**Hand-over note after the visit: driverless delivery vehicle for teaching**

The customer runs courses on automated driving. They want a small four-wheeled, low-speed autonomous delivery vehicle that carries real goods around a campus. Students will mount and calibrate its sensors and run their own driving software on it. It must drive and turn like a car.

- **Volume and price:** 100 a year, a middle-priced product.
- **Load:** 200 kg on a flat floor that it can be tied to. A 600 x 400 x 220 mm crate must go in from either side.
- **Size:** at most 1.7 m long and 1.7 m high, and through a 1.05 m gate. At most 220 kg empty.
- **Driving:** 8 km/h. Loaded, it climbs short 10° ramps and holds on them without power. Turning radius at most 2.7 m at the outer front tyre. At least 90 mm clear under it when loaded.
- **Supply:** 48 V, to suit their chargers. Four hours of standing work at 350 W. The battery must come out without lifting the vehicle.
- **Their sensor kit:**
  - 16-line lidar, 106 mm across, 1/4-20 thread, seeing 15° below level all round
  - radar, 96 x 74 x 20 mm
  - four cameras and eight ultrasonic probes for 22 mm holes
  - two survey antennas, 164 mm across, 5/8-11 thread, at least 0.75 m apart
  - computer, 220 x 250 x 88 mm, 180 W
  - monitor, 372 x 204 mm, VESA 75
- **Calibration:** lidar and radar each turn at least 10° either way about two axes, one axis at a time.
- **Safety:** a stop button, or a touch at either end, must cut the drive without any software.
- **Surroundings:** paved paths, light rain, wheel spray, and many hands.

We would build it in our own sheet-metal and welding shop, which also has turning and milling. At this volume there is no money for press dies or injection moulds, and edges on large panels are finished by hand.

**Design reasoning**

## What 390 kg on a ramp asks for

I plan for 190 kg empty, so 390 kg loaded. On 10° the slope pulls 390 × 9.81 × sin 10° = 664 N. Rolling resistance adds about 57 N. On 400 mm tyres that is 721 × 0.2 = 144 N m at the axle. On the level it is only 11 N m.

A load set 180 mm behind the middle puts 72% of its weight on the rear axle, or 706 N more on each rear wheel.

## One motor on the frame, not one in each wheel

Two gearless hub motors would each have to give 72 N m on the ramp. Each would also need its own controller and holding brake inside an 8-inch rim. A rigid driven axle needs one motor, but then about 14 kg of motor and gearbox bounces with the wheels, under sensors that are being calibrated.

I bolt a bought differential gearbox to the frame and drive each rear wheel through a shaft with two universal joints. The 800 W motor gives 2.55 N m. Through 27.8:1 at 92% that is 65 N m continuous and 165 N m peak. At 8 km/h the wheels turn at 106 rpm and the motor at 2,950 of its 3,000 rpm.

The ramp therefore uses peak torque, which suits short ramps only. The spring-applied brake holds 8 × 27.84 = 223 N m against the 133 N m that the slope asks for. The gearbox is rated at 250 N m, and each half shaft at 160 N m against 112. A hand release lets people push the vehicle.

## Four corners from one set of pieces

Each wheel hangs on two equal wishbones, 165 mm long, with 25 mm of travel each way. The damper lies at a slant to fit under the deck, so it acts at about 83 mm from the pivot. Its 263 N/mm spring becomes 263 × (83/165)² = 67 N/mm at the wheel. The extra 706 N takes about 10.5 mm of the 25.

The wheel's middle lies 5 mm outside the middle of the outer 6005 bearing, so little of the weight tips the hub. The stub axles are turned from 42CrMo4, hardened and ground. The knuckles are folded from 6.35 mm S355 and need no casting pattern.

## Steering like a car

A servo on each front wheel would leave nothing to tie the wheels together if one failed. One rack moves both. At 32 mm of travel the inner wheel turns 26° and the outer 20°. Both axle lines then meet about 1.96 m from the vehicle's middle, and the outer tyre runs on a radius of 2.45 m.

The 100 W servo gives 14 N m through 50:1. On a 17 mm pinion radius that is 820 N at the rack. I estimate 55 N m to scrub both loaded tyres at standstill, still to be tested. Straight ahead that needs 640 N. At full lock the inner wheel's lever shrinks to 50 mm and the need rises to about 850 N, so the servo uses its peak there.

The rack housing is milled, because 100 a year do not pay for a casting tool. Rack and pinion are C45, cut and hardened.

## A steel keel and a cabinet that lifts off

One welded structure for chassis and body would save bolts. It would also put the drive out of reach and rule out a light aluminium body on a steel chassis. I split them at the deck.

Two keel rails and two deck rails of 31.75 mm square S235 tube are joined by four laser-cut axle plates. The payload alone bends each deck rail with 981 × 690 / 8 = 85 N m, which is 38 MPa. The wishbone pivots are drilled in line after welding, since the weld pulls the plates.

The bumper bars are 25.4 mm tube. If the drive's peak thrust of 825 N meets one tip, a bare bar sees 260 MPa at the keel, over the yield of S235. A 3 mm plate across keel and bar cures that, and leaves 98 MPa in the bar at the plate's edge.

The cabinet is a welded frame of 25.4 mm aluminium tube under 1.9 mm 5052 sheet. Eight M8 bolts hold it, with 2 mm of float for its welding errors. The front cover has a raised box with rounded edges, so it is 3 mm ABS formed over one simple male tool with 4° of draft. The camera pockets have odd curves and are printed in PA12.

## Battery below, crate in the middle, computer above

A battery in the cabinet would take floor from the load. It lies under a hatch in the deck instead, low and central. Between the door sill and the tubes under the equipment shelf there are 282 mm, so its 205 mm case comes out upright through either pair of doors. Rigid handles 62 mm high would leave 15 mm over them, too little for a gripping hand. Two webbing loops fold flat instead, and leave 77 mm over the case. The same gap takes the crate, with 270 mm over the bolt heads on the sill.

Double doors close a 920 mm doorway on each side. The rear leaf bolts into the frame and traps the front leaf, so one leaf needs no latch. On plain hinges, wind or a slope could swing an open leaf onto a hand: 10° turns its 2.1 kg with 0.9 N m, and a wind of 8 m/s on its 0.26 m² adds about 2.8 N m. Each leaf therefore has two friction hinges of at least 2 N m, which hold it where it is left, up to the winds given below.

Four lashing eyes hold the load. The hatch lies on the deck and would leave a 3 mm step in the load floor, so a 3 mm rubber mat fills the floor up around it, with openings for the breaker, the lashing eyes and the screw heads. A gap of 3 mm around the hatch lets a blade in to lift it.

## Sensors that keep their setting

A ball head would free every axis at once. Lidar and radar each get three folded brackets with pivot and clamp screws on each axis, so students move one angle at a time, up to 15° each way.

The lidar stands on a tower with its top at 1.5 m. Antennas and aerials lie more than 24° below its level view. The radar's face is 30 mm behind the front safety edge.

## Wiring, stop chain and air

A safety relay watches the stop button and both contact edges. It cuts the contactor, the brake coil and the drive torque without software. The harness runs under the deck to two sealed connectors behind the load space, and most of it goes on up a duct behind the console. The board's plugs differ wherever their pin-outs do.

Two filtered fans draw air from under the front cover, and it leaves through the roof. If a quarter of their free flow passes, 236 W of electronics warms it by about 10 K.

## Building and servicing it

Frame first, then drive and steering, then the four corners, each built on a bench and hung on two pivot bolts. Belly pan, battery, deck, skirt and floor mat follow. The cabinet is fitted out separately, lowered on and plugged in. Wheels and doors come last.

## Check against the brief

- **Payload 200 kg:** met for the deck rails in static bending: even all of it at the middle of one rail gives 1,962 × 690 / 4 = 338 N m, or 152 MPa against 235. The whole chassis is to be load tested. **Tying down:** four eyes of 140 kg each; what they carry with slanting straps is to be worked out. **Crate:** met, 220 mm high under 270, and 600 mm long in a 920 mm doorway.
- **Size:** met, 1,500 x 919 x 1,500 mm over bumpers and lidar, against 1,700 x 1,050 x 1,700.
- **Mass:** estimated at 190 kg against 220, to be weighed.
- **8 km/h:** not shown yet. At 3,000 rpm it does 8.1 km/h on a 200 mm radius, and a tyre that rolls 3 mm smaller uses that up. Loaded rolling radius and the motor's top speed on the level are to be measured.
- **10° ramp:** the brake's torque is met; with the nose downhill, the grip of the rear tyres in the wet is to be tested. Climbing needs 144 of 165 N m peak; how long the motor stands it is to be tested.
- **Turning radius:** met, 2.45 m against 2.7.
- **Clearance:** about 100 mm standing with the load toward the rear, before the tyres flatten. Whether 90 mm are left once they do is to be measured. At full bump about 85 mm remain, a miss if the 90 mm also count while driving. The customer must say; if so, the bump stops must act earlier or the frame sit higher.
- **Four hours at 350 W, 48 V:** met with a new battery, 1,920 / 350 = 5.5 h nominal. Converter losses, cold and ageing may together take 27% of that; their share is to be worked out.
- **Battery removal:** met for size, with 282 − 205 = 77 mm over the case for a hand in its webbing loops; lifting it by hand with them is to be tried.
- **Sensor fit and angles:** met; 15° each way against 10°, antennas 876 mm apart against 750.
- **Stop without software:** met in the wiring; response to be tested.
- **Rain and wheel spray:** to be tested. The door seals have no strip along the sill, and must get one first.
- **Many hands:** cut edges of most large panels get a 0.3 mm chamfer. The lip of the equipment shelf, under which hands pass with the crate, must get one too, and the doors still need the change below.
- **Tooling:** met, one forming tool and no press die or injection mould. **Price:** not costed; to be done before release, scanners included.

Weak spots that I accept, except where I say what must change:

- From 8 km/h on the level the brake needs about 0.86 m to stop once it has closed, far more than the 20 mm contact edge. The edge protects only at creeping speed, and the sensors must do the rest. Students' software can't answer for that, so protection at speed is missed. A safety-rated outdoor laser scanner at each end must trip a safety relay with inputs for both, early enough to stop before contact. Its field must shorten at low speed, or the foot of each ramp would trip it, and its range has to be worked out for a loaded run down the 10° ramp in the wet, as has a place where bumper and wheels leave its view free; the pair will raise the price noticeably.
- From standstill the undriven front wheels climb only about a 16 mm step. I have to ask whether the campus paths have higher edges; if they do, the drive needs more torque.
- With hinges of just 2 N m, a wind over about 8.4 m/s on a 10° slope, or 9.6 m/s on the level, can still push an open door round against them, and onto a hand. Each leaf must get a stay that locks it open, which isn't in the model yet.
- The hatch clears the battery but not the electrics cover beside it. A deck rail also runs above that cover, so it has to slide out sideways, after the right skirt panel is off.

The model below still lacks the scanners, the door stays, the sill strips and the chamfer on the shelf's lip, and they hold up its release.

design.py (build123d, millimetres) builds the pieces and their assembly, and ends with product, the parts list, where each made piece names the folder of its shop programs. Its other words: bodies: what moves as one, the first standing still; joins: how the copies of a body hold; joints: a tree, each at 0 in the pose drawn; stops: copies that meet at the end of a range; loops: pins that close a linkage; couples: gears, screws, belts and cables; rolls: how it runs on the floor; springs: their two ends; cables: drawn only; order: each copy with the way it comes from, and how far; show: about six seconds of the product at work; along: threaded on before the wire is fixed; bends: pressed aside as the other moves; carries: the load of its use; yearly: how many are made in a year; spec: the ratings, loads, sizes and flows of such a product; drives: what moves each axis; tools: tool points with their payload. Part 1 of 6:

FILE: design.py
"""Low-speed autonomous teaching vehicle. x to its right, y forward, z up; the console end faces -y."""

import math
from functools import cache

from build123d import *


# Stock
SKIN = 1.9
SKIN_R = 2  # inside radius of its bends
THIN = 1.21
BRACKET, BRACKET_R = 3.04, 3.2
PLATE = 4.76
TUBE, TUBE_WALL = 31.75, 2  # chassis frame
CROSS_WALL = 3  # the cross tubes carry the dampers
POST, POST_WALL = 25.4, 1.6  # cabinet frame and bumper bars
CLEAR = {3: 3.4, 4: 4.5, 5: 5.5, 6: 6.6, 8: 9, 10: 10.2, 12: 12.2}  # screw holes
PITCH = {3: 0.5, 4: 0.7, 5: 0.8, 6: 1, 8: 1.25, 10: 1.5, 12: 1.75, 16: 2}
CLINCH = {4: (5.4, 7.9, 2), 5: (6.4, 8.7, 2), 6: (8.7, 11, 4)}  # hole, body, height
PANEL_HOLE = 22.3  # IEC 60947-5-1 push-button hole; lamps and probes share it
RIVET_HOLE, LEAD_HOLE = 4.9, 12  # a lead's hole passes its M8 plug, and a slit grommet closes it
SLEEVE, SLEEVE_HOLE = {6: 9.525, 8: 12.7, 10: 17.462, 12: 17.462}, {6: 9.8, 8: 13, 10: 17.5, 12: 17.5}  # welded through a tube, so that its bolt cannot crush it
WELD_EDGE, SLEEVE_THREAD = 1, 16  # chamfer that takes a bead which is dressed flush; depth of M8 in a tapped sleeve
EDGE_BREAK = 0.3  # chamfer on the cut edges of the large sheets that a hand meets; small ones are tumbled
LEAD_IN, SLIP = 0.5, 0.04  # chamfer of seats and shaft ends; what a slip fit takes off the shaft

# Envelope
BODY_W, BODY_L, CORNER_R, SHOULDER_R = 780, 1320, 95, 45
BELT_Z, ROOF_Z = 432, 1100
SIDE_X, END_Y = BODY_W / 2, BODY_L / 2
WHEELBASE, TRACK = 820, 690
PAYLOAD = 200  # kg
AXLE_Y = WHEELBASE / 2

# Wheel: tyre 4.00-8 on a five-spoke rim
TYRE_D, TYRE_W, TREADS = 400, 100, 28
BEAD_D, RIM_W, RIM_D, SPOKES = 202, 62, 216, 5
AXLE_Z = TYRE_D / 2
WHEEL_PCD, WHEEL_PILOT, WHEEL_DISC = 44, 25, 12
CAP_D, CAP_H = 64, 26

# Suspension
PIVOT_X, KINGPIN_X, ARM_SPREAD = 105, 270, 140
ARM_L = KINGPIN_X - PIVOT_X
LOWER_Z, UPPER_Z = AXLE_Z - ARM_SPREAD / 2, AXLE_Z + ARM_SPREAD / 2
PIVOTS = [(a * PIVOT_X, z) for a in (-1, 1) for z in (LOWER_Z, UPPER_Z)]
ARM_SWING = 8.7  # degrees: 25 of bump and of droop
BAY = 130  # between the two plates of an axle
ARM_T, ARM_ROOT, ARM_EYE_R, BALL_SEAT, BALL_PRESS = 7.94, 90, 23, 30, 0.09
SLEEVE_D, SLEEVE_BORE, SLEEVE_L = 25.4, 18, 127
CRUSH_D, CRUSH_BORE, CRUSH_L = 15.875, 10.3, BAY - 0.5  # drawn tube, 5/8 inch; its bolt draws the welded plates onto it
BALL_D, BALL_RISE, BALL_GROOVE = 20, 22, (28.6, 1.6)  # ball joint: ball, its centre to the knuckle, and its groove to DIN 471
DAMPER_L, DAMPER_X, DAMPER_EYE = 165, 230, 24
SPRING_SEATS, SPRING_D, SPRING_WIRE, SPRING_COILS = (36, 123), 39, 9, 5.25  # laden, the rear wheels rise 10 of their 25
HELPER_L, BUMP_RUBBER = 6, (26, 15)  # the helper spring when shut; diameter and length
ROD_SEAT = SPRING_SEATS[1] + HELPER_L
CLEVIS_L, CLEVIS_RISE, CLEVIS_W = 30, 26, DAMPER_EYE + 0.6 + 2 * BRACKET

# Knuckle and hub
KNUCKLE_T, KNUCKLE_R, KNUCKLE_W, KNUCKLE_OUT = 6.35, 11, 92, 32
KNUCKLE_H = ARM_SPREAD / 2 - BALL_RISE  # half its height
STEER_ARM = (-30, 88)  # track rod's eye from the kingpin: inward, rearward
BEARING_ID, BEARING_OD, BEARING_W = 25, 47, 12  # 6005
BEARING_SEAT, STUB_SEAT, STUB_WAIST = BEARING_OD + 0.02, BEARING_ID + 0.01, BEARING_ID - 0.4  # H7, k5, and relieved between the seats
SEAT_DEPTH, HUB_SPACER = BEARING_W + 0.05, (31.75, 25.4)  # the spacer takes the force of the press, so that the balls get none
CARRIER_PILOT, CARRIER_SPIGOT, CARRIER_D, CARRIER_L = 54, 5, 60, 44
CARRIER_FLANGE_D, CARRIER_FLANGE, CARRIER_BORE = 92, 12, 42
CARRIER_SCREWS = [(a * 34, b * 18) for a in (-1, 1) for b in (-1, 1)]
STUB_D, STUB_L, STUB_PIN = 18, 29, 17  # drive end, from the inner bearing
CLIP_GROOVE, STUB_COLLAR = (23.9, 1.3), (31, 4.5)  # DIN 471: floor, width; the bearing's shoulder, and shaft left beyond the bearing
HUB_D, HUB_T, HUB_GAP, PILOT_L = 62, 12, 3, 6
BEARING_SPAN = CARRIER_SPIGOT + CARRIER_L
CARRIER_X = KINGPIN_X + KNUCKLE_OUT
STUB_X = CARRIER_X - CARRIER_SPIGOT
HUB_X = STUB_X + BEARING_SPAN + HUB_GAP + HUB_T  # the face that the wheel sits on

# Frame
KEEL_X, KEEL_Z = 70, 118  # KEEL_Z: underside
KEEL_TOP = KEEL_Z + TUBE
RAIL_X, RAIL_END, RAIL_Z = 230, 590, BELT_Z - TUBE / 2
CROSS_Y, END_TUBE_L, OUTRIGGER_L = 180, 600, 141
AXLE_PLATE_Z, AXLE_PLATE_W = 112, 250
STRUT_D, STRUT_FOOT_Y, STRUT_TOP_Y = 22.225, 625, 495  # four diagonals brace the deck rails on the keel, fore and aft
STRUT_RUN = Vector(RAIL_X - KEEL_X, STRUT_TOP_Y - STRUT_FOOT_Y, BELT_Z - TUBE - KEEL_TOP)
STRUT_LEAN = STRUT_RUN.get_angle(Vector(0, 0, 1))
DAMPER_LOW = (DAMPER_X, UPPER_Z + ARM_T / 2 + CLEVIS_RISE)
DAMPER_TOP_Z = BELT_Z - TUBE - CLEVIS_RISE
DAMPER_TOP = (DAMPER_X - math.sqrt(DAMPER_L**2 - (DAMPER_TOP_Z - DAMPER_LOW[1]) ** 2), DAMPER_TOP_Z)
DECK_Z = BELT_Z + BRACKET  # top face
HATCH_W, HATCH_L, HATCH_LAP = 372, 320, 26
HATCH_SCREWS = [(a * 199, b * 120) for a in (-1, 1) for b in (-1, 1)]
HATCH_SINK, SUNK_HEAD = 9.2, 8.96  # countersink and head of ISO 10642 M4
MAT_T, MAT_GAP, MAT_EYE, MAT_HEAD, MAT_BREAKER = 3, 3, 38, 20, (30, 66)  # floor mat: the gap all round, and its openings for eyes, screw heads and breaker
LASHING_EYES = [(a * RAIL_X, b * 370) for a in (-1, 1) for b in (-1, 1)]  # they hold the load, and the deck on its rails
CONNECTORS = {"power": (62, -556), "signals": (26, -556)}  # in the deck, behind the load space
DECK_UNITS, ROCKER = {"Breaker": ((310, 42), (48, 74, 44), 50, 3)}, (14, 24)  # just inside the right doors
TRUNK_X, CLAMP_RISE = 40, 18  # the lead to the lamps, and its height in a cable clamp

# Steering
ROD_BALL, ROD_BALL_W, ROD_END_L, ROD_SPACER = 19.05, 14, 43, 8
LINK_Z = AXLE_Z - KNUCKLE_H + KNUCKLE_T + ROD_SPACER + ROD_BALL_W / 2
SPACER_D, TOE_POST, TOE_POST_EDGE = 14, LINK_Z - ROD_BALL_W / 2 - KEEL_Z, 1.7  # the post's chamfer lets its rod end swing
LINK_Y = 98  # inner ends, behind their axle
TOE_X = PIVOT_X + STEER_ARM[0]
RACK_D, RACK_L, RACK_THREAD, RACK_TRAVEL, RACK_GAPS = 20, 182, 21, 32, 14  # the wheels turn 26 and 20 degrees: a radius of 2450
RACK_STOP, RACK_Z = RACK_TRAVEL + 1, LINK_Z  # at the stop an inner joint meets its bush
INNER_JOINT_D, INNER_BALL, INNER_RISE, INNER_STUD, TRACK_ROD_L = 26, 16, 14, 15, 108  # INNER_RISE: from the rack's end to the ball
RACK_EYE = RACK_L / 2 + INNER_RISE
RACK_Y = AXLE_Y - LINK_Y
MODULE, PINION_TEETH, PINION_W, PINION_BORE, BACKLASH = 2, 17, 20, 14, 0.15
KEYWAY = (PINION_BORE / 2 + 2.3, 5)  # from the axis, and width
PINION_BEARING, PINION_COLLAR = (25, 37, 7), (28, 1.5)  # 6805, on a hub below the teeth
PINION_HUB = PINION_BEARING[0] - 0.02
PINION_R = MODULE * PINION_TEETH / 2
PINION_OFF = RACK_D / 2 - MODULE + PINION_R
PINION_TURN = round(math.degrees(RACK_TRAVEL / PINION_R))
HOUSING_W, HOUSING_BACK, HOUSING_LOW, HOUSING_TOP = 90, 58, 26, 30
HOUSING_FACE = LINK_Y - BAY / 2 - PLATE
PINION_ROOM, PINION_FLOOR, PILOT_DEPTH, TAPPED_DEPTH = 42, PINION_W / 2 + PINION_COLLAR[1], 4, 15
PINION_SEAT_D, PINION_SUMP = PINION_BEARING[1] - 0.02, (33, 2)  # N7; room under the inner ring
RACK_BUSH, BUSH_PRESS, BUSH_BORE, BUSH_SHANK = 25, 0.08, RACK_D + 0.15, 20
SPIGOT_D, SPIGOT_L = 30, RACK_L / 2 - RACK_STOP - HOUSING_W / 2  # the bush's flange carries the gaiter
BUSH_SCREW_IN, BUSH_SPOT = 8, (11, 1.3)  # from the housing's side; spot face: the screw's tip stands 1.8 deep in the bush, and keeps it in and clocked
TOOTH_RELIEF = (18.5, 1.75)  # diameter and offset: the teeth pass the bush without touching it
YOKE_BORE, YOKE_D, YOKE_BACK, YOKE_PAD, YOKE_SCREW = 14, 13.9, 18, 10, 16  # behind the rack, it takes up the play of the mesh
GAITER_L, GAITER_R, GAITER_WALL, GAITER_FOLDS, CUFF, CUFF_GRIP = 59, (15.5, 21), 0.8, 6, 8, 0.15  # from the bush to the inner joint
MOUNT_SCREWS = [(a * 28, b * 17) for a in (-1, 1) for b in (-1, 1)]  # steering gear and gearbox, about RACK_Z
REDUCER_PILOT, REDUCER_PCD, REDUCER_FLANGE, REDUCER_L, SERVO_L, STEER_RATIO = 50, 70, 8, 75, 125, 50

# Drive
GEAR_STAGES = [(110, 32), (72, 24), (54, 20)]  # wheel and pinion, from the differential to the motor
GEAR_SLOPE, CASE_W, CASE_R, CASE_FOOT = 10, 76, 60, 125
GEAR_REACH = [sum(w + p for w, p in GEAR_STAGES[:k]) / 2 for k in range(4)]
GEAR_AXES = [(s * math.cos(math.radians(GEAR_SLOPE)), s * math.sin(math.radians(GEAR_SLOPE))) for s in GEAR_REACH]
MOTOR_X, MOTOR_SIDE, MOTOR_L, MOTOR_BOLT, BRAKE_L, ENCODER_L = 42, 112, 145, 46, 43, 24
JOINT_X, JOINT_D, YOKE_L = 85, 36, 41  # inner cross of a half shaft

# Belly pan and what stands on it
PAN_W, PAN_L, PAN_BOLT_Y = 680, 356, 156
SPLASH_W, SPLASH_LOW, SPLASH_H = 770, 12, 238  # its two walls keep off the spray of the wheels
WAY_XS, WAY_Z, HARNESS_HOLE = (-200, 104), 330, 40  # grommets in both walls
PAN_Z = KEEL_TOP + SKIN
BATTERY, BATTERY_X, CHARGE_PORT_Z = (250, 280, 205), -45, 168
LOOP, LOOP_Y = (180, 25, 5), 120  # webbing loops, folded flat on the battery
TERMINAL, TERMINALS = (20, 14), [(BATTERY[0] / 2 - 30, b * 25) for b in (1, -1)]  # plus and minus
STRAP_W, STRAP_Y, STRAP_FOOT, STRAP_SCREW, STRAP_PAD = 40, 80, 30, 18, 3
STRAP_TOP, STRAP_RECESS = BATTERY[2] - SKIN, 4  # the strap lies flush in the battery, and squeezes its foam pad
HOOD, HOOD_X, HOOD_FOOT, HOOD_LIP = (204, 290, 130), 230, 25, 14
HOOD_SCREWS = [(HOOD_X + a * 70, b * 159) for a in (-1, 1) for b in (-1, 1)]
BOARD, BOARD_AT, BOARD_RISE = (100, 84, 1.6), (277, -85), 10
BOARD_HOLES = [(a * 45, b * 37) for a in (-1, 1) for b in (-1, 1)]
SOCKET_ROWS = [  # y on the board, pitch, sockets
    (30, 16, ("brake", "drive bus", "supply", "receiver", "contactor")),
    (-30, 18, ("rear", "safety relay", "panel", "computer bus", "front")),
]
BOARD_SOCKETS = {name: (pitch * (k - len(row) // 2), y) for y, pitch, row in SOCKET_ROWS for k, name in enumerate(row)}
PLUG_D, PLUG_H, PLUG_PITCH = 12, 8, 17  # keyed round plugs, in a row on each unit
PAN_UNITS = {  # middle, size, pitch of its two M4 holes, number of plugs
    "Drive controller": ((-275, -75), (110, 170, 52), 140, 7),
    "Steering driver": ((-275, 95), (80, 120, 36), 90, 2),
    "Converter 24 V": ((175, 25), (74, 100, 32), 80, 5),
    "Converter 12 V": ((175, -85), (74, 100, 32), 80, 2),
    "Chassis fuse block": ((175, 112), (60, 56, 30), 40, 3),
    "Contactor": ((250, 4), (50, 70, 50), 50, 4),
    "Precharge relay": ((305, 4), (36, 70, 30), 50, 3),
    "Safety relay": ((275, 91), (70, 100, 40), 80, 6),
}

# Skirt and bumpers
SKIRT_Z, ARCH_R, CHIN_H, CHIN_IN, SKIRT_FLANGE = 158, 216, 42, 12, 52
SKIRT_SCREW_IN, ARCH_SCREW_Y = 38, 75  # over each wheel both panels are screwed to the deck, this far from the axle
END_SCREWS = [(x, b * (END_Y - SKIRT_SCREW_IN)) for b in (-1, 1) for x in (-250, 0, 250)]  # from below: the cabinet stands over them
SIDE_SCREWS = [(a * (SIDE_X - SKIRT_SCREW_IN), y) for a in (-1, 1) for y in (ARCH_SCREW_Y - AXLE_Y, -135, 0, 135, AXLE_Y - ARCH_SCREW_Y)]
WING_SCREWS = [(a * (SIDE_X - SKIRT_SCREW_IN), b * (AXLE_Y + ARCH_SCREW_Y)) for b in (1, -1) for a in (-1, 1)]
LAMP_X, LAMP_Z, LAMP_D = 222, 372, 52
BUMPER_YS = (760, 740)  # faces of the front and the rear edge; the front bar stands 10 ahead of the radar
EDGE_T, BUMPER_KNEE, BUMPER_TIP, BUMPER_SWEEP, BUMPER_R = 20, 355, 100, 25, 80
BAR_YS, EDGE_LEAD, EDGE_OUTLET = [y - EDGE_T - POST / 2 for y in BUMPER_YS], 8, 6
APRON_W, APRON_BACK, APRON_FRONT = 620, 62, 6  # from the middle of its bar
KEEL_L, KEEL_Y = sum(BAR_YS) - POST, (BAR_YS[0] - BAR_YS[1]) / 2

# Cabinet
SHELL_Z, NOSE_Y, LEDGE_Z = DECK_Z + 1, 560, 480
DOOR_Y, DOOR_LOW, DOOR_TOP, DOOR_GAP = 460, 447, 1022, 2.5
HINGE_ZS, HINGE_L, HINGE_W, HINGE_T, HINGE_RISE, HINGE_RIVET, DOOR_SWING = (512, 942), 56, 56, 3, 6, (15, 17), 115
PULL, PULL_Y, PULL_Z = (34, 140), 66, 728
LATCH, LATCH_Y, LATCH_IN, LATCH_THROW, LATCH_STUD, LATCH_HOLE = (24, 86), -36, 52, 18, 19, 10
STIFFENER, STIFFENER_Y, LIP_Y = (30, 14, 524), 130, 7  # upright on each door; the one at LIP_Y lies behind the rear door
DOOR_RAIL, DOOR_RIVET_Y = (52, 14, 308), DOOR_Y - HINGE_RIVET[0]  # from each hinge to the stiffener
DOOR_RAIL_Y = STIFFENER_Y + (STIFFENER[0] + DOOR_RAIL[2]) / 2
SEAL_W, SEAL_T, SEAL_SQUEEZE = 8.5, 8, 1  # along both posts and the cant rail
POST_X, HOOP_Y, HOOP_R, SILL_L, FLOOR_TUBE_Y, STRINGER_X = SIDE_X - SKIN - POST / 2, 475, 80, 1100, 525, 150
SILL_Z, CANT_Z, BOW_Z = DECK_Z + POST / 2, 1021, ROOF_Z - SKIN - POST / 2
LATCH_ZS = (SILL_Z + POST / 2 + LATCH_IN, CANT_Z - POST / 2 - LATCH_IN)
BODY_BOLTS = [(a * x, b * y) for x, y in ((RAIL_X, FLOOR_TUBE_Y), (POST_X, CROSS_Y)) for a in (-1, 1) for b in (-1, 1)]  # M8
BODY_WASHER = (21, 8.4, 4)  # on sleeves of bore 12, which leave 2 a side for the welded cabinet
PROBE_Z, PROBE_X, PROBE_Y, PROBE_D = 522, 266, 535, 26
SHELF_Z, SHELF_W, SHELF_LIP, BEARER_X = 770, 680, 25, 90  # the battery passes upright between the sill and the lip
DUCT, DUCT_X, DUCT_Z = (80, 25, 230), 44, 540  # takes the harness up the back of the console
SHELF_UNITS = {  # as on the pan
    "Computer": ((0, 260), (220, 250, 88), 180, 13),
    "Navigation unit": ((0, -410), (120, 100, 44), 70, 4),
    "Router": ((-160, -200), (90, 120, 34), 60, 5),
    "Ultrasonic controller": ((0, 10), (80, 180, 28), 120, 10),
    "Lidar interface": ((0, -200), (90, 60, 28), 40, 3),
    "Fuse block": ((160, -200), (70, 160, 30), 120, 9),
    "Radio receiver": ((160, -380), (40, 50, 16), 34, 2),
}
UNITS = PAN_UNITS | DECK_UNITS | SHELF_UNITS

# Console
CONSOLE_W, CONSOLE_LOW, CONSOLE_TOP, CONSOLE_STEP = 492, 600, 1000, 700
CONSOLE_Y, NICHE_Y = -607, -560
MONITOR, MONITOR_Z, VESA = (372, 204, 16), 834, 75  # VESA 75, M4
LEAD_SLOT, LEAD_SLOT_AT = (56, 14), (-633, 826)
TRAY_W, TRAY_PROUD = 484, 54
SOCKET_XS, SOCKET_Z = (-105, 135), 676
STOP_Z = 1030
PANEL, PANEL_Z, KEY_X, METER_X, METER = (296, 80), 522, -84, 72, (60, 30)
PANEL_SCREWS = [(a * x, b * z) for x, z in ((138, 28), (129, 19)) for a in (-1, 1) for b in (-1, 1)] + [(0, -32), (0, 32)]
CHARGE_AT, CHARGE_D = (108, 25), 16
CARTON, KEYBOARD, KEYBOARD_AT, KEYBOARD_FOOT = (478, 118, 54), (400, 130, 22), (85, -285), 6

# Front cover and radar
COVER_T, COVER_STEP, COVER_Y, COVER_W, COVER_LOW, COVER_TOP, COVER_R, COVER_DRAFT = 3, 18, 638, 676, 500, 1044, 40, 4
COVER_GAP = 1.4  # between its trimmed rim and the shell: the cover seats on its bosses, and squeezes a gasket
GASKET_W, GASKET_T = 8, 2
INTAKE_D, INTAKE_Y, INTAKE_XS = 22.5, 604, range(-234, 235, 36)  # air comes in through the cover's underside
FAN, FAN_T, FAN_PITCH, FILTER_T, FANS = 120, 25, 105, 10, [(-115, 850), (115, 850)]  # on the front wall
FAN_HOLES = [(a * FAN_PITCH / 2, b * FAN_PITCH / 2) for a in (-1, 1) for b in (-1, 1)]
BOSS_D, COVER_BOSSES = 18, [(a * 356, z) for a in (-1, 1) for z in (560, 980)]
FRONT_PROBE, FRONT_CAMERA_Z = (260, 540), 1056
RADAR, RADAR_Z, RADAR_PITCH, RADAR_LEAD_Z = (96, 74, 20), 592, 30, 534
SUPPORT_W, SUPPORT_SPAN, SUPPORT_H, SUPPORT_FOOT = 60, 120, 56, 28  # carries the radar behind the cover

# Roof
STRIP_W, STRIP_T, STRIP_Y = 190, 2, 90
REAR_SCOOP, SIDE_SCOOP, POCKET_WALL, POCKET_FLOOR = (196, 44, 1056), (176, 52, 1070), 8, 4  # scoop: chord, depth, floor
CAMERA_IN, CAMERA_LEAD = 26, 28
ANTENNA_Y, DISC_D, ANTENNA_BASE_D, ANTENNA_BASE_H, STEM_D, STEM_L, DOME_D, DOME_H = 438, 170, 100, 14, 19.05, 62, 164, 70
STEM_THREAD, STEM_PITCH = 15.875, 2.309  # 5/8-11 UNC survey thread
ANTENNA_PLUG = (22, -22, -4)  # its socket
WHIPS, SHORT_WHIP = [(-228, -185), (228, -185)], (28, -115)
BRIDGE_W, BRIDGE_L, BRIDGE_SIDE, BRIDGE_H, BRIDGE_TOP_W, BRIDGE_RIM, BRIDGE_RECESS = 504, 200, 97, 148, 414, 26, 22
BRIDGE_SLOT, BRIDGE_SLOT_Z, BRIDGE_SCREW_Y, LIDAR_LEAD_Z = (90, 28), 28, 58, SKIN + CLAMP_RISE
ROOF_HOLE = 70  # under the bridge, for the lidar's lead and the warm air
PEDESTAL_W, PEDESTAL_SIDE, PEDESTAL_H, PEDESTAL_TOP_W = 182, 38, 82, 92
LIDAR_FOOT_Z = ROOF_Z + BRIDGE_H + PEDESTAL_H
LIDAR_D, LIDAR_BASE, LIDAR_BAND, LIDAR_CAP = 106, 30, 38, 16
LIDAR_THREAD, LIDAR_PINS = (6.35, 1.27), [(0, -25), (0, 25)]  # 1/4-20 UNC and two dowels
LIDAR_MOUNT, RADAR_MOUNT = (33, 45, 28, 16), (24, 32, 24, 13)  # half span of foot and of cradle, height of the cheeks' pivots, drop of the ears'
CLAMP_R, MOUNT_SWING, FOOT_SCREW = 13, 15, 16

BASE = (Align.CENTER, Align.CENTER, Align.MIN)
TOP = (Align.CENTER, Align.CENTER, Align.MAX)
UP, DOWN, RIGHT, LEFT, FORE, AFT = (0, 0, 1), (0, 0, -1), (1, 0, 0), (-1, 0, 0), (0, 1, 0), (0, -1, 0)
SIGNS = (-1, 1)


def at(point, way=UP, x=None):
    """A place whose z axis points the given way."""
    return Location(Plane(point, x_dir=x, z_dir=way))


def shifted(points, by):
    """An open polyline moved sideways, to its left."""
    normals = [(Vector(b) - Vector(a)).normalized().rotate(Axis.Z, 90) for a, b in zip(points, points[1:])]
    pairs = zip([normals[0], *normals], [*normals, normals[-1]])
    return [tuple(Vector(p) + (m + n) * (by / (1 + m.dot(n))))[:2] for p, (m, n) in zip(points, pairs)]


def rounded(corners, plane=Plane.XY):
    """A polygon of corners (x, y) or (x, y, radius)."""
    with BuildSketch(plane) as outline:
        with BuildLine():
            Polyline([c[:2] for c in corners], close=True)
        make_face()
        for x, y, *radius in corners:
            if radius and radius[0]:
                fillet(outline.vertices().sort_by_distance((x, y, 0))[0], radius[0])
    return outline.sketch


def folded(points, t, r, plane=Plane.XY):
    """Section of a folded sheet: one face runs through the points, and the metal lies to their left."""
    left = [(Vector(b) - Vector(a)).cross(Vector(c) - Vector(b)).Z > 0 for a, b, c in zip(points, points[1:], points[2:])]
    near = [0, *(r + t * turn for turn in left), 0]
    far = [0, *(r + t * (not turn) for turn in left), 0]
    return rounded([(*p, q) for p, q in zip(points, near)] + [(*p, q) for p, q in zip(shifted(points, t), far)][::-1], plane)


def lobes(circles, plane=Plane.XY):
    """The outline that a band takes round circles (x, y, radius), listed anticlockwise."""
    runs = []
    for (x, y, r), (u, v, s) in zip(circles, circles[1:] + circles[:1]):
        out = math.atan2(v - y, u - x) - math.acos((r - s) / math.hypot(u - x, v - y))
        runs.append(((x + r * math.cos(out), y + r * math.sin(out)), (u + s * math.cos(out), v + s * math.sin(out))))
    with BuildSketch(plane) as outline:
        with BuildLine():
            for (start, end), (after, _) in zip(runs, runs[1:] + runs[:1]):
                run = Line(start, end)
                if math.dist(end, after) > 1e-6:
                    TangentArc(end, after, tangent=run % 1)
        make_face()
    return outline.sketch


def profile(corners):
    """Half section of a round piece: corners (radius, z) or (radius, z, fillet)."""
    return rounded(corners, Plane.XZ)


def box_section(side, wall, plane=Plane.XY):
    with BuildSketch(plane) as section:
        RectangleRounded(side, side, 2 * wall)
        RectangleRounded(side - 2 * wall, side - 2 * wall, wall, mode=Mode.SUBTRACT)
    return section.sketch


def discs(points, d, plane=Plane.XY):
    """Round holes or pins of one size."""
    with BuildSketch(plane) as pattern:
        with Locations(*points):
            Circle(d / 2)
    return pattern.sketch


def broken(sheet, edge, t=SKIN, seam=lambda middle: False):
    """A sheet with its cut edges chamfered on both faces. Round holes, which their fittings cover, stay square, and so may a seam."""
    with BuildPart() as panel:
        add(sheet)
        if edge:
            cuts = {face for face in panel.faces() if 2 * face.area < t * sum(e.length for e in face.edges())}
            rims = {e for face in cuts for e in face.edges() if not e.is_closed and not seam(e @ 0.5)}
            chamfer([e for face in panel.faces() if face not in cuts for e in face.edges() if e in rims], edge)
    return panel.part


def on_circle(d, count, start=45):
    return [(d / 2 * math.cos(a), d / 2 * math.sin(a)) for a in (math.radians(start + k * 360 / count) for k in range(count))]


def plug_row(count):
    return [(0, (k - (count - 1) / 2) * PLUG_PITCH) for k in range(count)]


def feet(name):
    """The M4 holes under a bought unit: two, or four if it is wide."""
    _, (w, _, _), pitch, _ = UNITS[name]
    return [(x, b * pitch / 2) for x in ((-w / 4, w / 4) if w > 200 else (0,)) for b in SIGNS]


def unit_holes(units):
    return [(x + u, y + v) for name, ((x, y), *_) in units.items() for u, v in feet(name)]


# ---------------------------------------------------------------- chassis frame


def box_tube(side, wall, length, holes=(), top_holes=()):
    """A length of square tube along y, with upright holes (x, y, d) right through or in its top wall."""
    with BuildPart() as tube:
        extrude(box_section(side, wall, Plane.XZ), amount=length / 2, both=True)
        for x, y, d in holes:
            extrude(discs([(x, y)], d), amount=side, both=True, mode=Mode.SUBTRACT)
        for x, y, d in top_holes:
            extrude(discs([(x, y)], d), amount=side, mode=Mode.SUBTRACT)
    return tube.part


KEEL_BOLT_YS = [-PAN_BOLT_Y, PAN_BOLT_Y, CASE_FOOT - AXLE_Y]


def make_keel_rail():
    return box_tube(TUBE, TUBE_WALL, KEEL_L, [(0, y - KEEL_Y, SLEEVE_HOLE[8]) for y in KEEL_BOLT_YS] + [(TOE_X - KEEL_X, -AXLE_Y - LINK_Y - KEEL_Y, SLEEVE_HOLE[10])])


def make_deck_rail():
    return box_tube(TUBE, TUBE_WALL, 2 * RAIL_END - TUBE, [(0, y, SLEEVE_HOLE[8]) for x, y in BODY_BOLTS + LASHING_EYES if x == RAIL_X])


def make_frame_strut():
    """A round tube along y, mitred to lie on the keel and under a deck rail."""
    half, back = STRUT_RUN.length / 2, STRUT_D * math.tan(math.radians(STRUT_LEAN))
    with BuildPart() as strut:
        with BuildSketch(Plane.XZ):
            Circle(STRUT_D / 2)
            Circle(STRUT_D / 2 - TUBE_WALL, mode=Mode.SUBTRACT)
        extrude(amount=half + STRUT_D, both=True)
        side = [(back - half, -STRUT_D), (half + back, -STRUT_D), (half - back, STRUT_D), (-half - back, STRUT_D)]
        extrude(rounded(side, Plane.YZ), amount=STRUT_D, both=True, mode=Mode.INTERSECT)
    return strut.part


def make_cross_tube():
    return box_tube(TUBE, CROSS_WALL, 2 * RAIL_X - TUBE)


def make_end_tube():
    return box_tube(TUBE, TUBE_WALL, END_TUBE_L)


OUTRIGGER_X = RAIL_X + TUBE / 2 + OUTRIGGER_L / 2


def make_outrigger():
    return box_tube(TUBE, TUBE_WALL, OUTRIGGER_L, [(0, POST_X - OUTRIGGER_X, SLEEVE_HOLE[8])])


def axle_bulkhead(window):
    """Carries four wishbone pivots between the keel rails and the deck rails. Its y is the height above the floor."""
    low, under, inside = AXLE_PLATE_W / 2, BELT_Z - TUBE, RAIL_X - TUBE / 2 - 0.2
    half = [(low, AXLE_PLATE_Z, 14), (low, UPPER_Z + 22, 30), (RAIL_X + TUBE / 2, under - 16, 8), (RAIL_X + TUBE / 2, under), (inside, under), (inside, BELT_Z - 4, 3)]
    with BuildPart() as plate:
        extrude(rounded(half + [(-x, *rest) for x, *rest in half[::-1]]), amount=PLATE, dir=UP)
        with BuildSketch():
            with Locations(*[(a * KEEL_X, KEEL_TOP) for a in SIGNS]):
                Rectangle(TUBE + 0.4, 2 * TUBE, align=(Align.CENTER, Align.MAX))
        extrude(amount=PLATE, mode=Mode.SUBTRACT)
        extrude(discs(PIVOTS, CLEAR[10]), amount=PLATE, mode=Mode.SUBTRACT)
        for a in SIGNS:  # lightening, and the way for cables
            extrude(rounded([(a * 14, 312, 12), (a * 100, 312, 20), (a * 205, 402, 8), (a * 14, 402, 12)]), amount=PLATE, dir=UP, mode=Mode.SUBTRACT)
        extrude(rounded(window + [(-x, *rest) for x, *rest in window[::-1]]), amount=PLATE, dir=UP, mode=Mode.SUBTRACT)
    return plate.part


def make_axle_plate(edge=EDGE_BREAK):
    with BuildPart() as plate:
        add(axle_bulkhead([(70, 228, 14), (70, 288, 14)]))
        extrude(discs([(x, RACK_Z + z) for x, z in MOUNT_SCREWS], CLEAR[6]), amount=PLATE, mode=Mode.SUBTRACT)
        extrude(discs([(0, RACK_Z)], YOKE_SCREW + 2), amount=PLATE, mode=Mode.SUBTRACT)  # the key's way to the yoke screw
    return broken(plate.part, edge, PLATE)


def make_gearbox_plate(edge=EDGE_BREAK):
    return broken(axle_bulkhead([(44, 134, 6), (44, 162, 10), (76, 180, 12), (76, 232, 12), (48, 288, 12)]), edge, PLATE)


def make_damper_clevis():
    """Stands on its web, z = 0; the bolt runs along y."""
    half, top = CLEVIS_W / 2, CLEVIS_RISE + CLEVIS_L / 2
    with BuildPart() as clevis:
        extrude(folded([(-half, top), (-half, 0), (half, 0), (half, top)], BRACKET, BRACKET_R, Plane.YZ), amount=CLEVIS_L / 2, both=True)
        extrude(rounded([(-CLEVIS_L / 2, 0), (CLEVIS_L / 2, 0), (CLEVIS_L / 2, top - 3, 11), (-CLEVIS_L / 2, top - 3, 11)], Plane.XZ), amount=half, both=True, mode=Mode.INTERSECT)
        extrude(discs([(0, CLEVIS_RISE)], 8.2, Plane.XZ), amount=half, both=True, mode=Mode.SUBTRACT)
    return clevis.part


def make_deck(edge=EDGE_BREAK):
    with BuildPart() as deck:
        with BuildSketch():
            RectangleRounded(BODY_W - 5, BODY_L - 5, CORNER_R - 2.5)
            RectangleRounded(HATCH_W, HATCH_L, 8, mode=Mode.SUBTRACT)
            with Locations(*STRAP_SCREWS):  # the key's way to the battery straps
                Circle(12, mode=Mode.SUBTRACT)
            with Locations(DECK_UNITS["Breaker"][0]):
                RectangleRounded(ROCKER[0] + 2, ROCKER[1] + 2, 2, mode=Mode.SUBTRACT)
        extrude(amount=BRACKET)
        for points, d in (
            (BODY_BOLTS, CLEAR[10]),
            (LASHING_EYES, CLEAR[8]),
            (END_SCREWS, CLINCH[5][0]),
            (SIDE_SCREWS + WING_SCREWS, CLEAR[5]),
            (HATCH_SCREWS, CLINCH[4][0]),
            (CONNECTORS.values(), PANEL_HOLE),
            (unit_holes(DECK_UNITS), CLEAR[4]),
        ):
            extrude(discs(points, d), amount=BRACKET, mode=Mode.SUBTRACT)
    return broken(deck.part, edge, BRACKET)


STRAP_SCREWS = [(BATTERY_X + a * (BATTERY[0] / 2 + STRAP_SCREW), b * STRAP_Y) for a in SIGNS for b in SIGNS]
BOARD_SCREWS = [(BOARD_AT[0] - v, BOARD_AT[1] + u) for u, v in BOARD_HOLES]
PAN_BOLTS = [(a * KEEL_X, b * PAN_BOLT_Y) for a in SIGNS for b in SIGNS]


def make_hatch(edge=EDGE_BREAK):
    with BuildPart() as hatch:
        with BuildSketch():
            RectangleRounded(HATCH_W + 2 * HATCH_LAP, HATCH_L + 2 * HATCH_LAP, 14)
        extrude(amount=BRACKET)
        if edge:
            chamfer(hatch.edges().filter_by(Plane.XY), edge)
        with Locations(*[(x, y, BRACKET) for x, y in HATCH_SCREWS]):
            CounterSinkHole(CLEAR[4] / 2, HATCH_SINK / 2, counter_sink_angle=90)
    return hatch.part


def make_belly_pan(edge=EDGE_BREAK):
    half = PAN_L / 2
    with BuildPart() as pan:
        extrude(folded([(-half, SPLASH_H), (-half, 0), (half, 0), (half, SPLASH_H)], SKIN, SKIN_R, Plane.YZ), amount=SPLASH_W / 2, both=True)
        side = [(PAN_W / 2, 0), (PAN_W / 2, SPLASH_LOW, 3), (SPLASH_W / 2, SPLASH_LOW, 5), (SPLASH_W / 2, SPLASH_H, 8)]
        extrude(rounded(side + [(-x, *rest) for x, *rest in side[::-1]], Plane.XZ), amount=half, both=True, mode=Mode.INTERSECT)
        extrude(discs([(x, WAY_Z - KEEL_TOP) for x in WAY_XS], HARNESS_HOLE, Plane.XZ), amount=half, both=True, mode=Mode.SUBTRACT)
        for points, d in ((PAN_BOLTS, CLEAR[8]), (STRAP_SCREWS, CLINCH[6][0]), (HOOD_SCREWS, CLINCH[5][0]), (unit_holes(PAN_UNITS), CLEAR[4]), (BOARD_SCREWS, 4.2)):
            extrude(discs(points, d), amount=SKIN, mode=Mode.SUBTRACT)
    return broken(pan.part, edge)


def make_battery_strap():
    half, top = BATTERY[0] / 2 + 0.5, STRAP_TOP
    with BuildPart() as strap:
        points = [(-half - STRAP_FOOT, 0), (-half, 0), (-half, top), (half, top), (half, 0), (half + STRAP_FOOT, 0)]
        extrude(folded(points, SKIN, SKIN_R, Plane.XZ), amount=STRAP_W / 2, both=True)
        extrude(discs([(a * (BATTERY[0] / 2 + STRAP_SCREW), 0) for a in SIGNS], CLEAR[6]), amount=SKIN, mode=Mode.SUBTRACT)
    return strap.part


def make_electrics_cover():
    """A hood over the controller and switchgear; it is open toward the battery, for the cables."""
    w, l, h = HOOD
    with BuildPart() as hood:
        points = [(-l / 2 - HOOD_FOOT, 0), (-l / 2 + THIN, 0), (-l / 2 + THIN, h - THIN), (l / 2 - THIN, h - THIN), (l / 2 - THIN, 0), (l / 2 + HOOD_FOOT, 0)]
        extrude(folded(points, THIN, THIN, Plane.YZ), amount=w / 2 - 4, both=True)
        extrude(folded([(w / 2, 1), (w / 2, h), (-w / 2, h), (-w / 2, h - HOOD_LIP)], THIN, THIN, Plane.XZ), amount=l / 2 - 4, both=True)
        extrude(discs([(x - HOOD_X, y) for x, y in HOOD_SCREWS], CLEAR[5]), amount=THIN, mode=Mode.SUBTRACT)
    return hood.part


def make_controller_board():
    with BuildPart() as board:
        with BuildSketch():
            RectangleRounded(*BOARD[:2], 3)
        extrude(amount=BOARD[2])
        extrude(discs(BOARD_HOLES, 3.2), amount=BOARD[2], mode=Mode.SUBTRACT)
    return board.part


# ---------------------------------------------------------------- suspension and hubs


def make_wishbone_plate():
    """The pivot runs along y through the origin."""
    root = SLEEVE_D / 2
    with BuildPart() as plate:
        extrude(lobes([(root, ARM_ROOT / 2, 0), (root, -ARM_ROOT / 2, 0), (ARM_L, 0, ARM_EYE_R)]), amount=ARM_T / 2, both=True)
        extrude(lobes([(42, 16, 8), (42, -16, 8), (88, -9, 8), (88, 9, 8)]), amount=ARM_T, both=True, mode=Mode.SUBTRACT)
        extrude(discs([(ARM_L, 0)], BALL_SEAT), amount=ARM_T, both=True, mode=Mode.SUBTRACT)  # H7, for the ball joint
    return plate.part


def spacer(d, bore, length, edge=0.0):
    with BuildPart() as ring:
        Cylinder(d / 2, length, align=BASE)
        Cylinder(bore / 2, length, align=BASE, mode=Mode.SUBTRACT)
        if edge:
            chamfer(ring.edges().filter_by(GeomType.CIRCLE), edge)
    return ring.part


def make_wishbone_sleeve():
    return spacer(SLEEVE_D, SLEEVE_BORE, SLEEVE_L, LEAD_IN)


def make_crush_tube():
    return spacer(CRUSH_D, CRUSH_BORE, CRUSH_L, LEAD_IN)


def make_hub_spacer():
    return spacer(*HUB_SPACER, BEARING_SPAN - 2 * BEARING_W)


def make_rod_end_spacer():
    return spacer(SPACER_D, CLEAR[10], ROD_SPACER)


def make_toe_link_post():
    return weld_sleeve(10, TOE_POST, edge=TOE_POST_EDGE)


def weld_sleeve(screw, length, bore=None, edge=WELD_EDGE):
    with BuildPart() as sleeve:
        add(spacer(SLEEVE[screw], bore or CLEAR[screw], length))
        chamfer(sleeve.faces().sort_by(Axis.Z)[-1].outer_wire().edges(), edge)
    return sleeve.part


def make_frame_sleeve():
    return weld_sleeve(8, TUBE)


def make_tapped_sleeve():
    with BuildPart() as sleeve:
        add(weld_sleeve(8, TUBE, 6.8))
        extrude(discs([(0, 0)], 8, Plane.XY.offset(TUBE)), amount=-SLEEVE_THREAD, mode=Mode.SUBTRACT)  # M8
    return sleeve.part


def knuckle(side):
    """A folded C on the kingpin, z; its lower flange runs on as the steering arm, toward side * y."""
    half, root, eye = KNUCKLE_W / 2, 12, (STEER_ARM[0], side * STEER_ARM[1])
    with BuildPart() as part:
        points = [(root, -KNUCKLE_H), (KNUCKLE_OUT, -KNUCKLE_H), (KNUCKLE_OUT, KNUCKLE_H), (root, KNUCKLE_H)]
        extrude(folded(points, KNUCKLE_T, KNUCKLE_R, Plane.XZ), amount=half, both=True)
        top = [(root, -half, 0), (root, half, 0), (-12, 26, 10), (-12, -26, 10)]
        extrude(lobes(top, Plane.XY.offset(KNUCKLE_H)), amount=KNUCKLE_T, dir=DOWN)
        arm = [(root, -side * half, 0), (root, side * half, 0), (*eye, 14), (-12, -side * 26, 10)]
        extrude(lobes(arm[::side], Plane.XY.offset(-KNUCKLE_H)), amount=KNUCKLE_T, dir=UP)
        extrude(discs([(0, 0)], CLEAR[12]), amount=KNUCKLE_H, both=True, mode=Mode.SUBTRACT)
        extrude(discs([eye], CLEAR[10]), amount=-KNUCKLE_H, mode=Mode.SUBTRACT)
        web = Plane.YZ.offset(KNUCKLE_OUT)
        extrude(discs([(0, 0)], CARRIER_PILOT, web), amount=-KNUCKLE_T, mode=Mode.SUBTRACT)
        extrude(discs(CARRIER_SCREWS, CLEAR[8], web), amount=-KNUCKLE_T, mode=Mode.SUBTRACT)
    return part.part


def make_left_knuckle():
    return knuckle(1)


def make_right_knuckle():
    return knuckle(-1)


def make_hub_carrier():
    """z = 0 is the face on the knuckle. Two seats for 6005 bearings."""
    pilot, seat, land, low, c = (CARRIER_PILOT - SLIP) / 2, BEARING_SEAT / 2, CARRIER_BORE / 2, -CARRIER_SPIGOT, LEAD_IN
    flange, body = CARRIER_FLANGE_D / 2, CARRIER_D / 2
    outside = [(pilot - c, low), (pilot, low + c), (pilot, 0), (flange - c, 0), (flange, c), (flange, CARRIER_FLANGE - c), (flange - c, CARRIER_FLANGE), (body, CARRIER_FLANGE), (body, CARRIER_L - c), (body - c, CARRIER_L)]
    inside = [(seat + c, CARRIER_L), (seat, CARRIER_L - c), (seat, CARRIER_L - SEAT_DEPTH), (land, CARRIER_L - SEAT_DEPTH), (land, low + SEAT_DEPTH), (seat, low + SEAT_DEPTH), (seat, low + c), (seat + c, low)]
    with BuildPart() as carrier:
        revolve(profile(outside + inside), Axis.Z)
        extrude(discs(CARRIER_SCREWS, 8), amount=CARRIER_FLANGE, mode=Mode.SUBTRACT)  # M8
    return carrier.part


def make_stub_axle():
    """z = 0 is the inner face of the inner bearing. The rear pair is driven through the cross hole."""
    end, shaft, hub, c = (STUB_D - SLIP) / 2, STUB_SEAT / 2, HUB_D / 2, LEAD_IN
    (floor, width), (collar, beyond) = CLIP_GROOVE, STUB_COLLAR
    back = BEARING_SPAN + HUB_GAP
    face, pilot = back + HUB_T, (WHEEL_PILOT - SLIP) / 2
    corners = [(0, -STUB_L), (end - c, -STUB_L), (end, c - STUB_L), (end, -beyond), (shaft - c, -beyond), (shaft, c - beyond), (shaft, -width), (floor / 2, -width), (floor / 2, 0), (shaft, 0)]
    corners += [(shaft, BEARING_W), (STUB_WAIST / 2, BEARING_W + 1), (STUB_WAIST / 2, BEARING_SPAN - BEARING_W - 1), (shaft, BEARING_SPAN - BEARING_W)]
    corners += [(shaft, BEARING_SPAN), (collar / 2, BEARING_SPAN), (collar / 2, back), (hub - c, back), (hub, back + c), (hub, face - c), (hub - c, face), (pilot, face), (pilot, face + PILOT_L - c), (pilot - c, face + PILOT_L), (0, face + PILOT_L)]
    with BuildPart() as axle:
        revolve(profile(corners), Axis.Z)
        extrude(discs(on_circle(WHEEL_PCD, 4), 8, Plane.XY.offset(back)), amount=HUB_T, mode=Mode.SUBTRACT)  # M8
        extrude(discs([(0, -STUB_PIN)], 6, Plane.YZ), amount=STUB_D, both=True, mode=Mode.SUBTRACT)
    return axle.part


# ---------------------------------------------------------------- steering gear


def make_steering_rack():
    """Along x, teeth toward -y, with an M12 hole in each end."""
    pitch, slope, line = math.pi * MODULE, math.tan(math.radians(20)), MODULE - RACK_D / 2
    root, tip = (pitch / 4 + BACKLASH / 2 - 1.25 * MODULE * slope), (pitch / 4 + BACKLASH / 2 + 1.5 * MODULE * slope)
    with BuildPart() as rack:
        Cylinder((RACK_D - SLIP) / 2, RACK_L, rotation=(0, 90, 0))
        chamfer(rack.edges().filter_by(GeomType.CIRCLE), 1)
        with BuildSketch():
            with GridLocations(pitch, 0, RACK_GAPS + 1, 1):
                Polygon((-tip, line - 1.5 * MODULE), (tip, line - 1.5 * MODULE), (root, line + 1.25 * MODULE), (-root, line + 1.25 * MODULE), align=None)
        extrude(amount=RACK_D, both=True, mode=Mode.SUBTRACT)
        for a in SIGNS:
            extrude(discs([(0, 0)], 12, Plane.YZ.offset(a * RACK_L / 2)), amount=-a * RACK_THREAD, mode=Mode.SUBTRACT)
    return rack.part


def make_steering_pinion():
    """Involute teeth, 20 degrees; one tooth and the keyway point along +x. Its hub lies below z = 0."""
    base, tip, root = PINION_R * math.cos(math.radians(20)), PINION_R + MODULE, PINION_R - 1.25 * MODULE

    def flank(r, side, tooth):
        pressure = math.acos(min(base / r, 1))
        half = (math.pi * MODULE / 2 - BACKLASH) / (2 * PINION_R) + math.tan(math.radians(20)) - math.radians(20) - math.tan(pressure) + pressure
        a = tooth * math.tau / PINION_TEETH + side * half
        return r * math.cos(a), r * math.sin(a)

    radii = [base + (tip - base) * f for f in (0, 0.15, 0.4, 0.7, 1)]
    (collar, step), hub = PINION_COLLAR, PINION_COLLAR[1] + PINION_BEARING[2]
    with BuildPart() as pinion:
        with BuildSketch():
            with BuildLine():
                for k in range(PINION_TEETH):
                    for side in SIGNS:
                        Line(flank(root, side, k), flank(base, side, k))
                        Spline([flank(r, side, k) for r in radii])
                    RadiusArc(flank(tip, -1, k), flank(tip, 1, k), -tip)
                    RadiusArc(flank(root, 1, k), flank(root, -1, k + 1), -root)
            make_face()
        extrude(amount=PINION_W)
        revolve(profile([(0, 0), (0, -hub), (PINION_HUB / 2 - LEAD_IN, -hub), (PINION_HUB / 2, LEAD_IN - hub), (PINION_HUB / 2, -step), (collar / 2, -step), (collar / 2, 0)]), Axis.Z)
        with BuildSketch():
            Circle(PINION_BORE / 2)
            Rectangle(*KEYWAY, align=(Align.MIN, Align.CENTER))  # keyway DIN 6885
        extrude(amount=PINION_W, both=True, mode=Mode.SUBTRACT)
    return pinion.part


REDUCER_SCREWS = [(x, y - PINION_OFF) for x, y in on_circle(REDUCER_PCD, 4)]
BUSH_SCREWS = [(a * (HOUSING_W / 2 - BUSH_SCREW_IN), 0) for a in SIGNS]
PINION_DEPTH, YOKE_THREAD = HOUSING_TOP + PINION_FLOOR + PINION_BEARING[2], HOUSING_FACE - YOKE_BACK + 4
PINION_STEPS = [(REDUCER_PILOT, PILOT_DEPTH), (PINION_ROOM, HOUSING_TOP + PINION_FLOOR), (PINION_SEAT_D, PINION_DEPTH), (PINION_SUMP[0], PINION_DEPTH + PINION_SUMP[1])]


def make_rack_housing():
    """The rack runs along x through the origin; the face at +y sits on the axle plate."""
    top, face, half = Plane.XY.offset(HOUSING_TOP), Plane.XZ.offset(-HOUSING_FACE), HOUSING_W / 2
    with BuildPart() as housing:
        outline = [(half, HOUSING_FACE, 3), (-half, HOUSING_FACE, 3), (-half, -20, 8), (-34, -HOUSING_BACK, 8), (34, -HOUSING_BACK, 8), (half, -20, 8)]
        extrude(rounded(outline, top), amount=HOUSING_TOP + HOUSING_LOW, dir=DOWN)
        extrude(discs([(0, 0)], RACK_BUSH, Plane.YZ), amount=half, both=True, mode=Mode.SUBTRACT)
        for d, depth in PINION_STEPS:
            extrude(discs([(0, -PINION_OFF)], d, top), amount=-depth, mode=Mode.SUBTRACT)
        extrude(discs(REDUCER_SCREWS, 5, top), amount=-TAPPED_DEPTH, mode=Mode.SUBTRACT)  # M5
        extrude(discs(BUSH_SCREWS, BUSH_SPOT[0], top), amount=-BUSH_SPOT[1], mode=Mode.SUBTRACT)
        extrude(discs(BUSH_SCREWS, 5, top), amount=-HOUSING_TOP, mode=Mode.SUBTRACT)  # M5
        extrude(discs(MOUNT_SCREWS, 6, face), amount=TAPPED_DEPTH, mode=Mode.SUBTRACT)  # M6
        extrude(discs([(0, 0)], YOKE_BORE, face), amount=HOUSING_FACE, mode=Mode.SUBTRACT)
        extrude(discs([(0, 0)], YOKE_SCREW, face), amount=YOKE_THREAD, mode=Mode.SUBTRACT)  # M16
    return housing.part


def make_rack_bush():
    """z = 0 is the face on the housing; the rack's teeth pass at +x."""
    bore, shank, spigot, c = BUSH_BORE / 2, (RACK_BUSH + BUSH_PRESS) / 2, SPIGOT_D / 2, LEAD_IN
    relief, off = TOOTH_RELIEF
    with BuildPart() as bush:
        revolve(profile([(bore, -BUSH_SHANK), (shank - c, -BUSH_SHANK), (shank, c - BUSH_SHANK), (shank, 0), (spigot, 0), (spigot, SPIGOT_L), (bore, SPIGOT_L)]), Axis.Z)
        extrude(discs([(off, 0)], relief), amount=BUSH_SHANK, both=True, mode=Mode.SUBTRACT)
        extrude(discs([(0, -BUSH_SCREW_IN)], CLEAR[5], Plane.XZ), amount=RACK_BUSH, both=True, mode=Mode.SUBTRACT)  # for its screw, at either end of the housing
    return bush.part


def make_rack_yoke():
    """z = 0 is the face that its screw bears on; the saddle runs along x."""
    with BuildPart() as pad:
        Cylinder(YOKE_D / 2, YOKE_PAD, align=BASE)
        extrude(discs([(0, YOKE_BACK)], RACK_D, Plane.YZ), amount=YOKE_BORE, both=True, mode=Mode.SUBTRACT)
    return pad.part

# ---------------------------------------------------------------- skirt and bumpers


def plan(inset=0.0, z=0.0):
    """The body's outline from above."""
    with BuildSketch(Plane.XY.offset(z)) as outline:
        RectangleRounded(BODY_W - 2 * inset, BODY_L - 2 * inset, CORNER_R - inset)
    return outline.sketch


def arches():
    with BuildSketch(Plane.YZ) as openings:
        with Locations((-AXLE_Y, AXLE_Z), (AXLE_Y, AXLE_Z)):
            Circle(ARCH_R)
            Rectangle(2 * ARCH_R, AXLE_Z, align=(Align.CENTER, Align.MAX))
    return openings.sketch


@cache
def skirt_room():
    """What the inner faces of the skirt enclose at the front: arches cut out, lower edge drawn in."""
    end = END_Y - SKIN
    with BuildPart() as room:
        extrude(plan(SKIN, SKIRT_Z), amount=BELT_Z - SKIRT_Z)
        side = [(AXLE_Y, SKIRT_Z), (end - CHIN_IN, SKIRT_Z), (end, SKIRT_Z + CHIN_H), (END_Y, SKIRT_Z + CHIN_H), (END_Y, BELT_Z), (AXLE_Y, BELT_Z)]
        extrude(rounded(side, Plane.YZ), amount=SIDE_X, both=True, mode=Mode.INTERSECT)
        extrude(arches(), amount=SIDE_X, both=True, mode=Mode.SUBTRACT)
    return room.part


def make_skirt_end(edge=EDGE_BREAK):
    half, wing, drop = SIDE_X - CORNER_R - 10, END_Y - CORNER_R - 10 - AXLE_Y, SKIN + SKIN_R + 2
    walls = [f for f in skirt_room().faces() if abs(f.normal_at().Z) < 1e-6 and f.normal_at().Y > -1e-6]
    with BuildPart() as skirt:
        thicken(walls, amount=SKIN)
        with Locations((0, END_Y, BELT_Z)):  # reliefs beside the flange
            Box(2 * half + 6, 10, drop, align=TOP, mode=Mode.SUBTRACT)
        extrude(folded([(END_Y, BELT_Z - drop), (END_Y, BELT_Z), (END_Y - SKIRT_FLANGE, BELT_Z)], SKIN, SKIN_R, Plane.YZ), amount=half, both=True)
        for a in SIGNS:  # the flanges of the two wings over the wheels
            with Locations((a * SIDE_X, AXLE_Y, BELT_Z)):
                Box(10, 2 * wing + 6, drop, align=TOP, mode=Mode.SUBTRACT)
            line = [(a * SIDE_X, BELT_Z - drop), (a * SIDE_X, BELT_Z), (a * (SIDE_X - SKIRT_FLANGE), BELT_Z)]
            extrude(folded(line[::a], SKIN, SKIN_R, Plane.XZ.offset(-AXLE_Y)), amount=wing, dir=FORE)
        extrude(discs(END_SCREWS[3:], CLEAR[5], Plane.XY.offset(BELT_Z)), amount=-SKIN, mode=Mode.SUBTRACT)
        extrude(discs(WING_SCREWS[:2], CLINCH[5][0], Plane.XY.offset(BELT_Z)), amount=-SKIN, mode=Mode.SUBTRACT)
        extrude(discs([(a * LAMP_X, LAMP_Z) for a in SIGNS], PANEL_HOLE, Plane.XZ.offset(-END_Y)), amount=SKIN, mode=Mode.SUBTRACT)
    return broken(skirt.part, edge)


def make_skirt_chin(edge=EDGE_BREAK):
    with BuildPart() as chin:
        thicken([f for f in skirt_room().faces() if f.normal_at().Y > 0.9 and f.normal_at().Z < -0.1], amount=SKIN)
    return broken(chin.part, edge)


def make_skirt_side(edge=EDGE_BREAK):
    length, gap, drop = WHEELBASE - 1, TUBE + 16, SKIN + SKIN_R + 2
    with BuildPart() as skirt:
        with Locations((SIDE_X - SKIN / 2, 0, SKIRT_Z)):
            Box(SKIN, length, BELT_Z - SKIRT_Z, align=BASE)
        extrude(arches(), amount=SIDE_X, mode=Mode.SUBTRACT)
        ends = [-length / 2, *[b * CROSS_Y + a * gap / 2 for b in SIGNS for a in SIGNS], length / 2]
        for start, end in zip(ends[::2], ends[1::2]):  # three flanges, with the outriggers between them
            with Locations((SIDE_X, (start + end) / 2, BELT_Z)):
                Box(10, end - start + 6, drop, align=TOP, mode=Mode.SUBTRACT)
            extrude(folded([(SIDE_X, BELT_Z - drop), (SIDE_X, BELT_Z), (SIDE_X - SKIRT_FLANGE, BELT_Z)], SKIN, SKIN_R, Plane.XZ.offset(-start)), amount=end - start, dir=FORE)
        extrude(discs(SIDE_SCREWS[5:], CLINCH[5][0], Plane.XY.offset(BELT_Z)), amount=-SKIN, mode=Mode.SUBTRACT)
    return broken(skirt.part, edge)


BUMPER_END = (BUMPER_KNEE + BUMPER_TIP * math.cos(math.radians(BUMPER_SWEEP)), -BUMPER_TIP * math.sin(math.radians(BUMPER_SWEEP)))
BUMPER_LINE = [(-BUMPER_END[0], BUMPER_END[1]), (-BUMPER_KNEE, 0), (BUMPER_KNEE, 0), BUMPER_END]


def make_bumper_bar():
    with BuildPart() as bar:
        with BuildLine() as path:
            FilletPolyline(BUMPER_LINE, radius=BUMPER_R)
        start = Plane(BUMPER_LINE[0], x_dir=UP, z_dir=Vector(BUMPER_LINE[1]) - Vector(BUMPER_LINE[0]))
        sweep(box_section(POST, POST_WALL, start), path.wire())
        extrude(discs([(0, 0)], EDGE_LEAD, Plane.XZ), amount=POST, both=True, mode=Mode.SUBTRACT)  # lead of the safety edge
    return bar.part
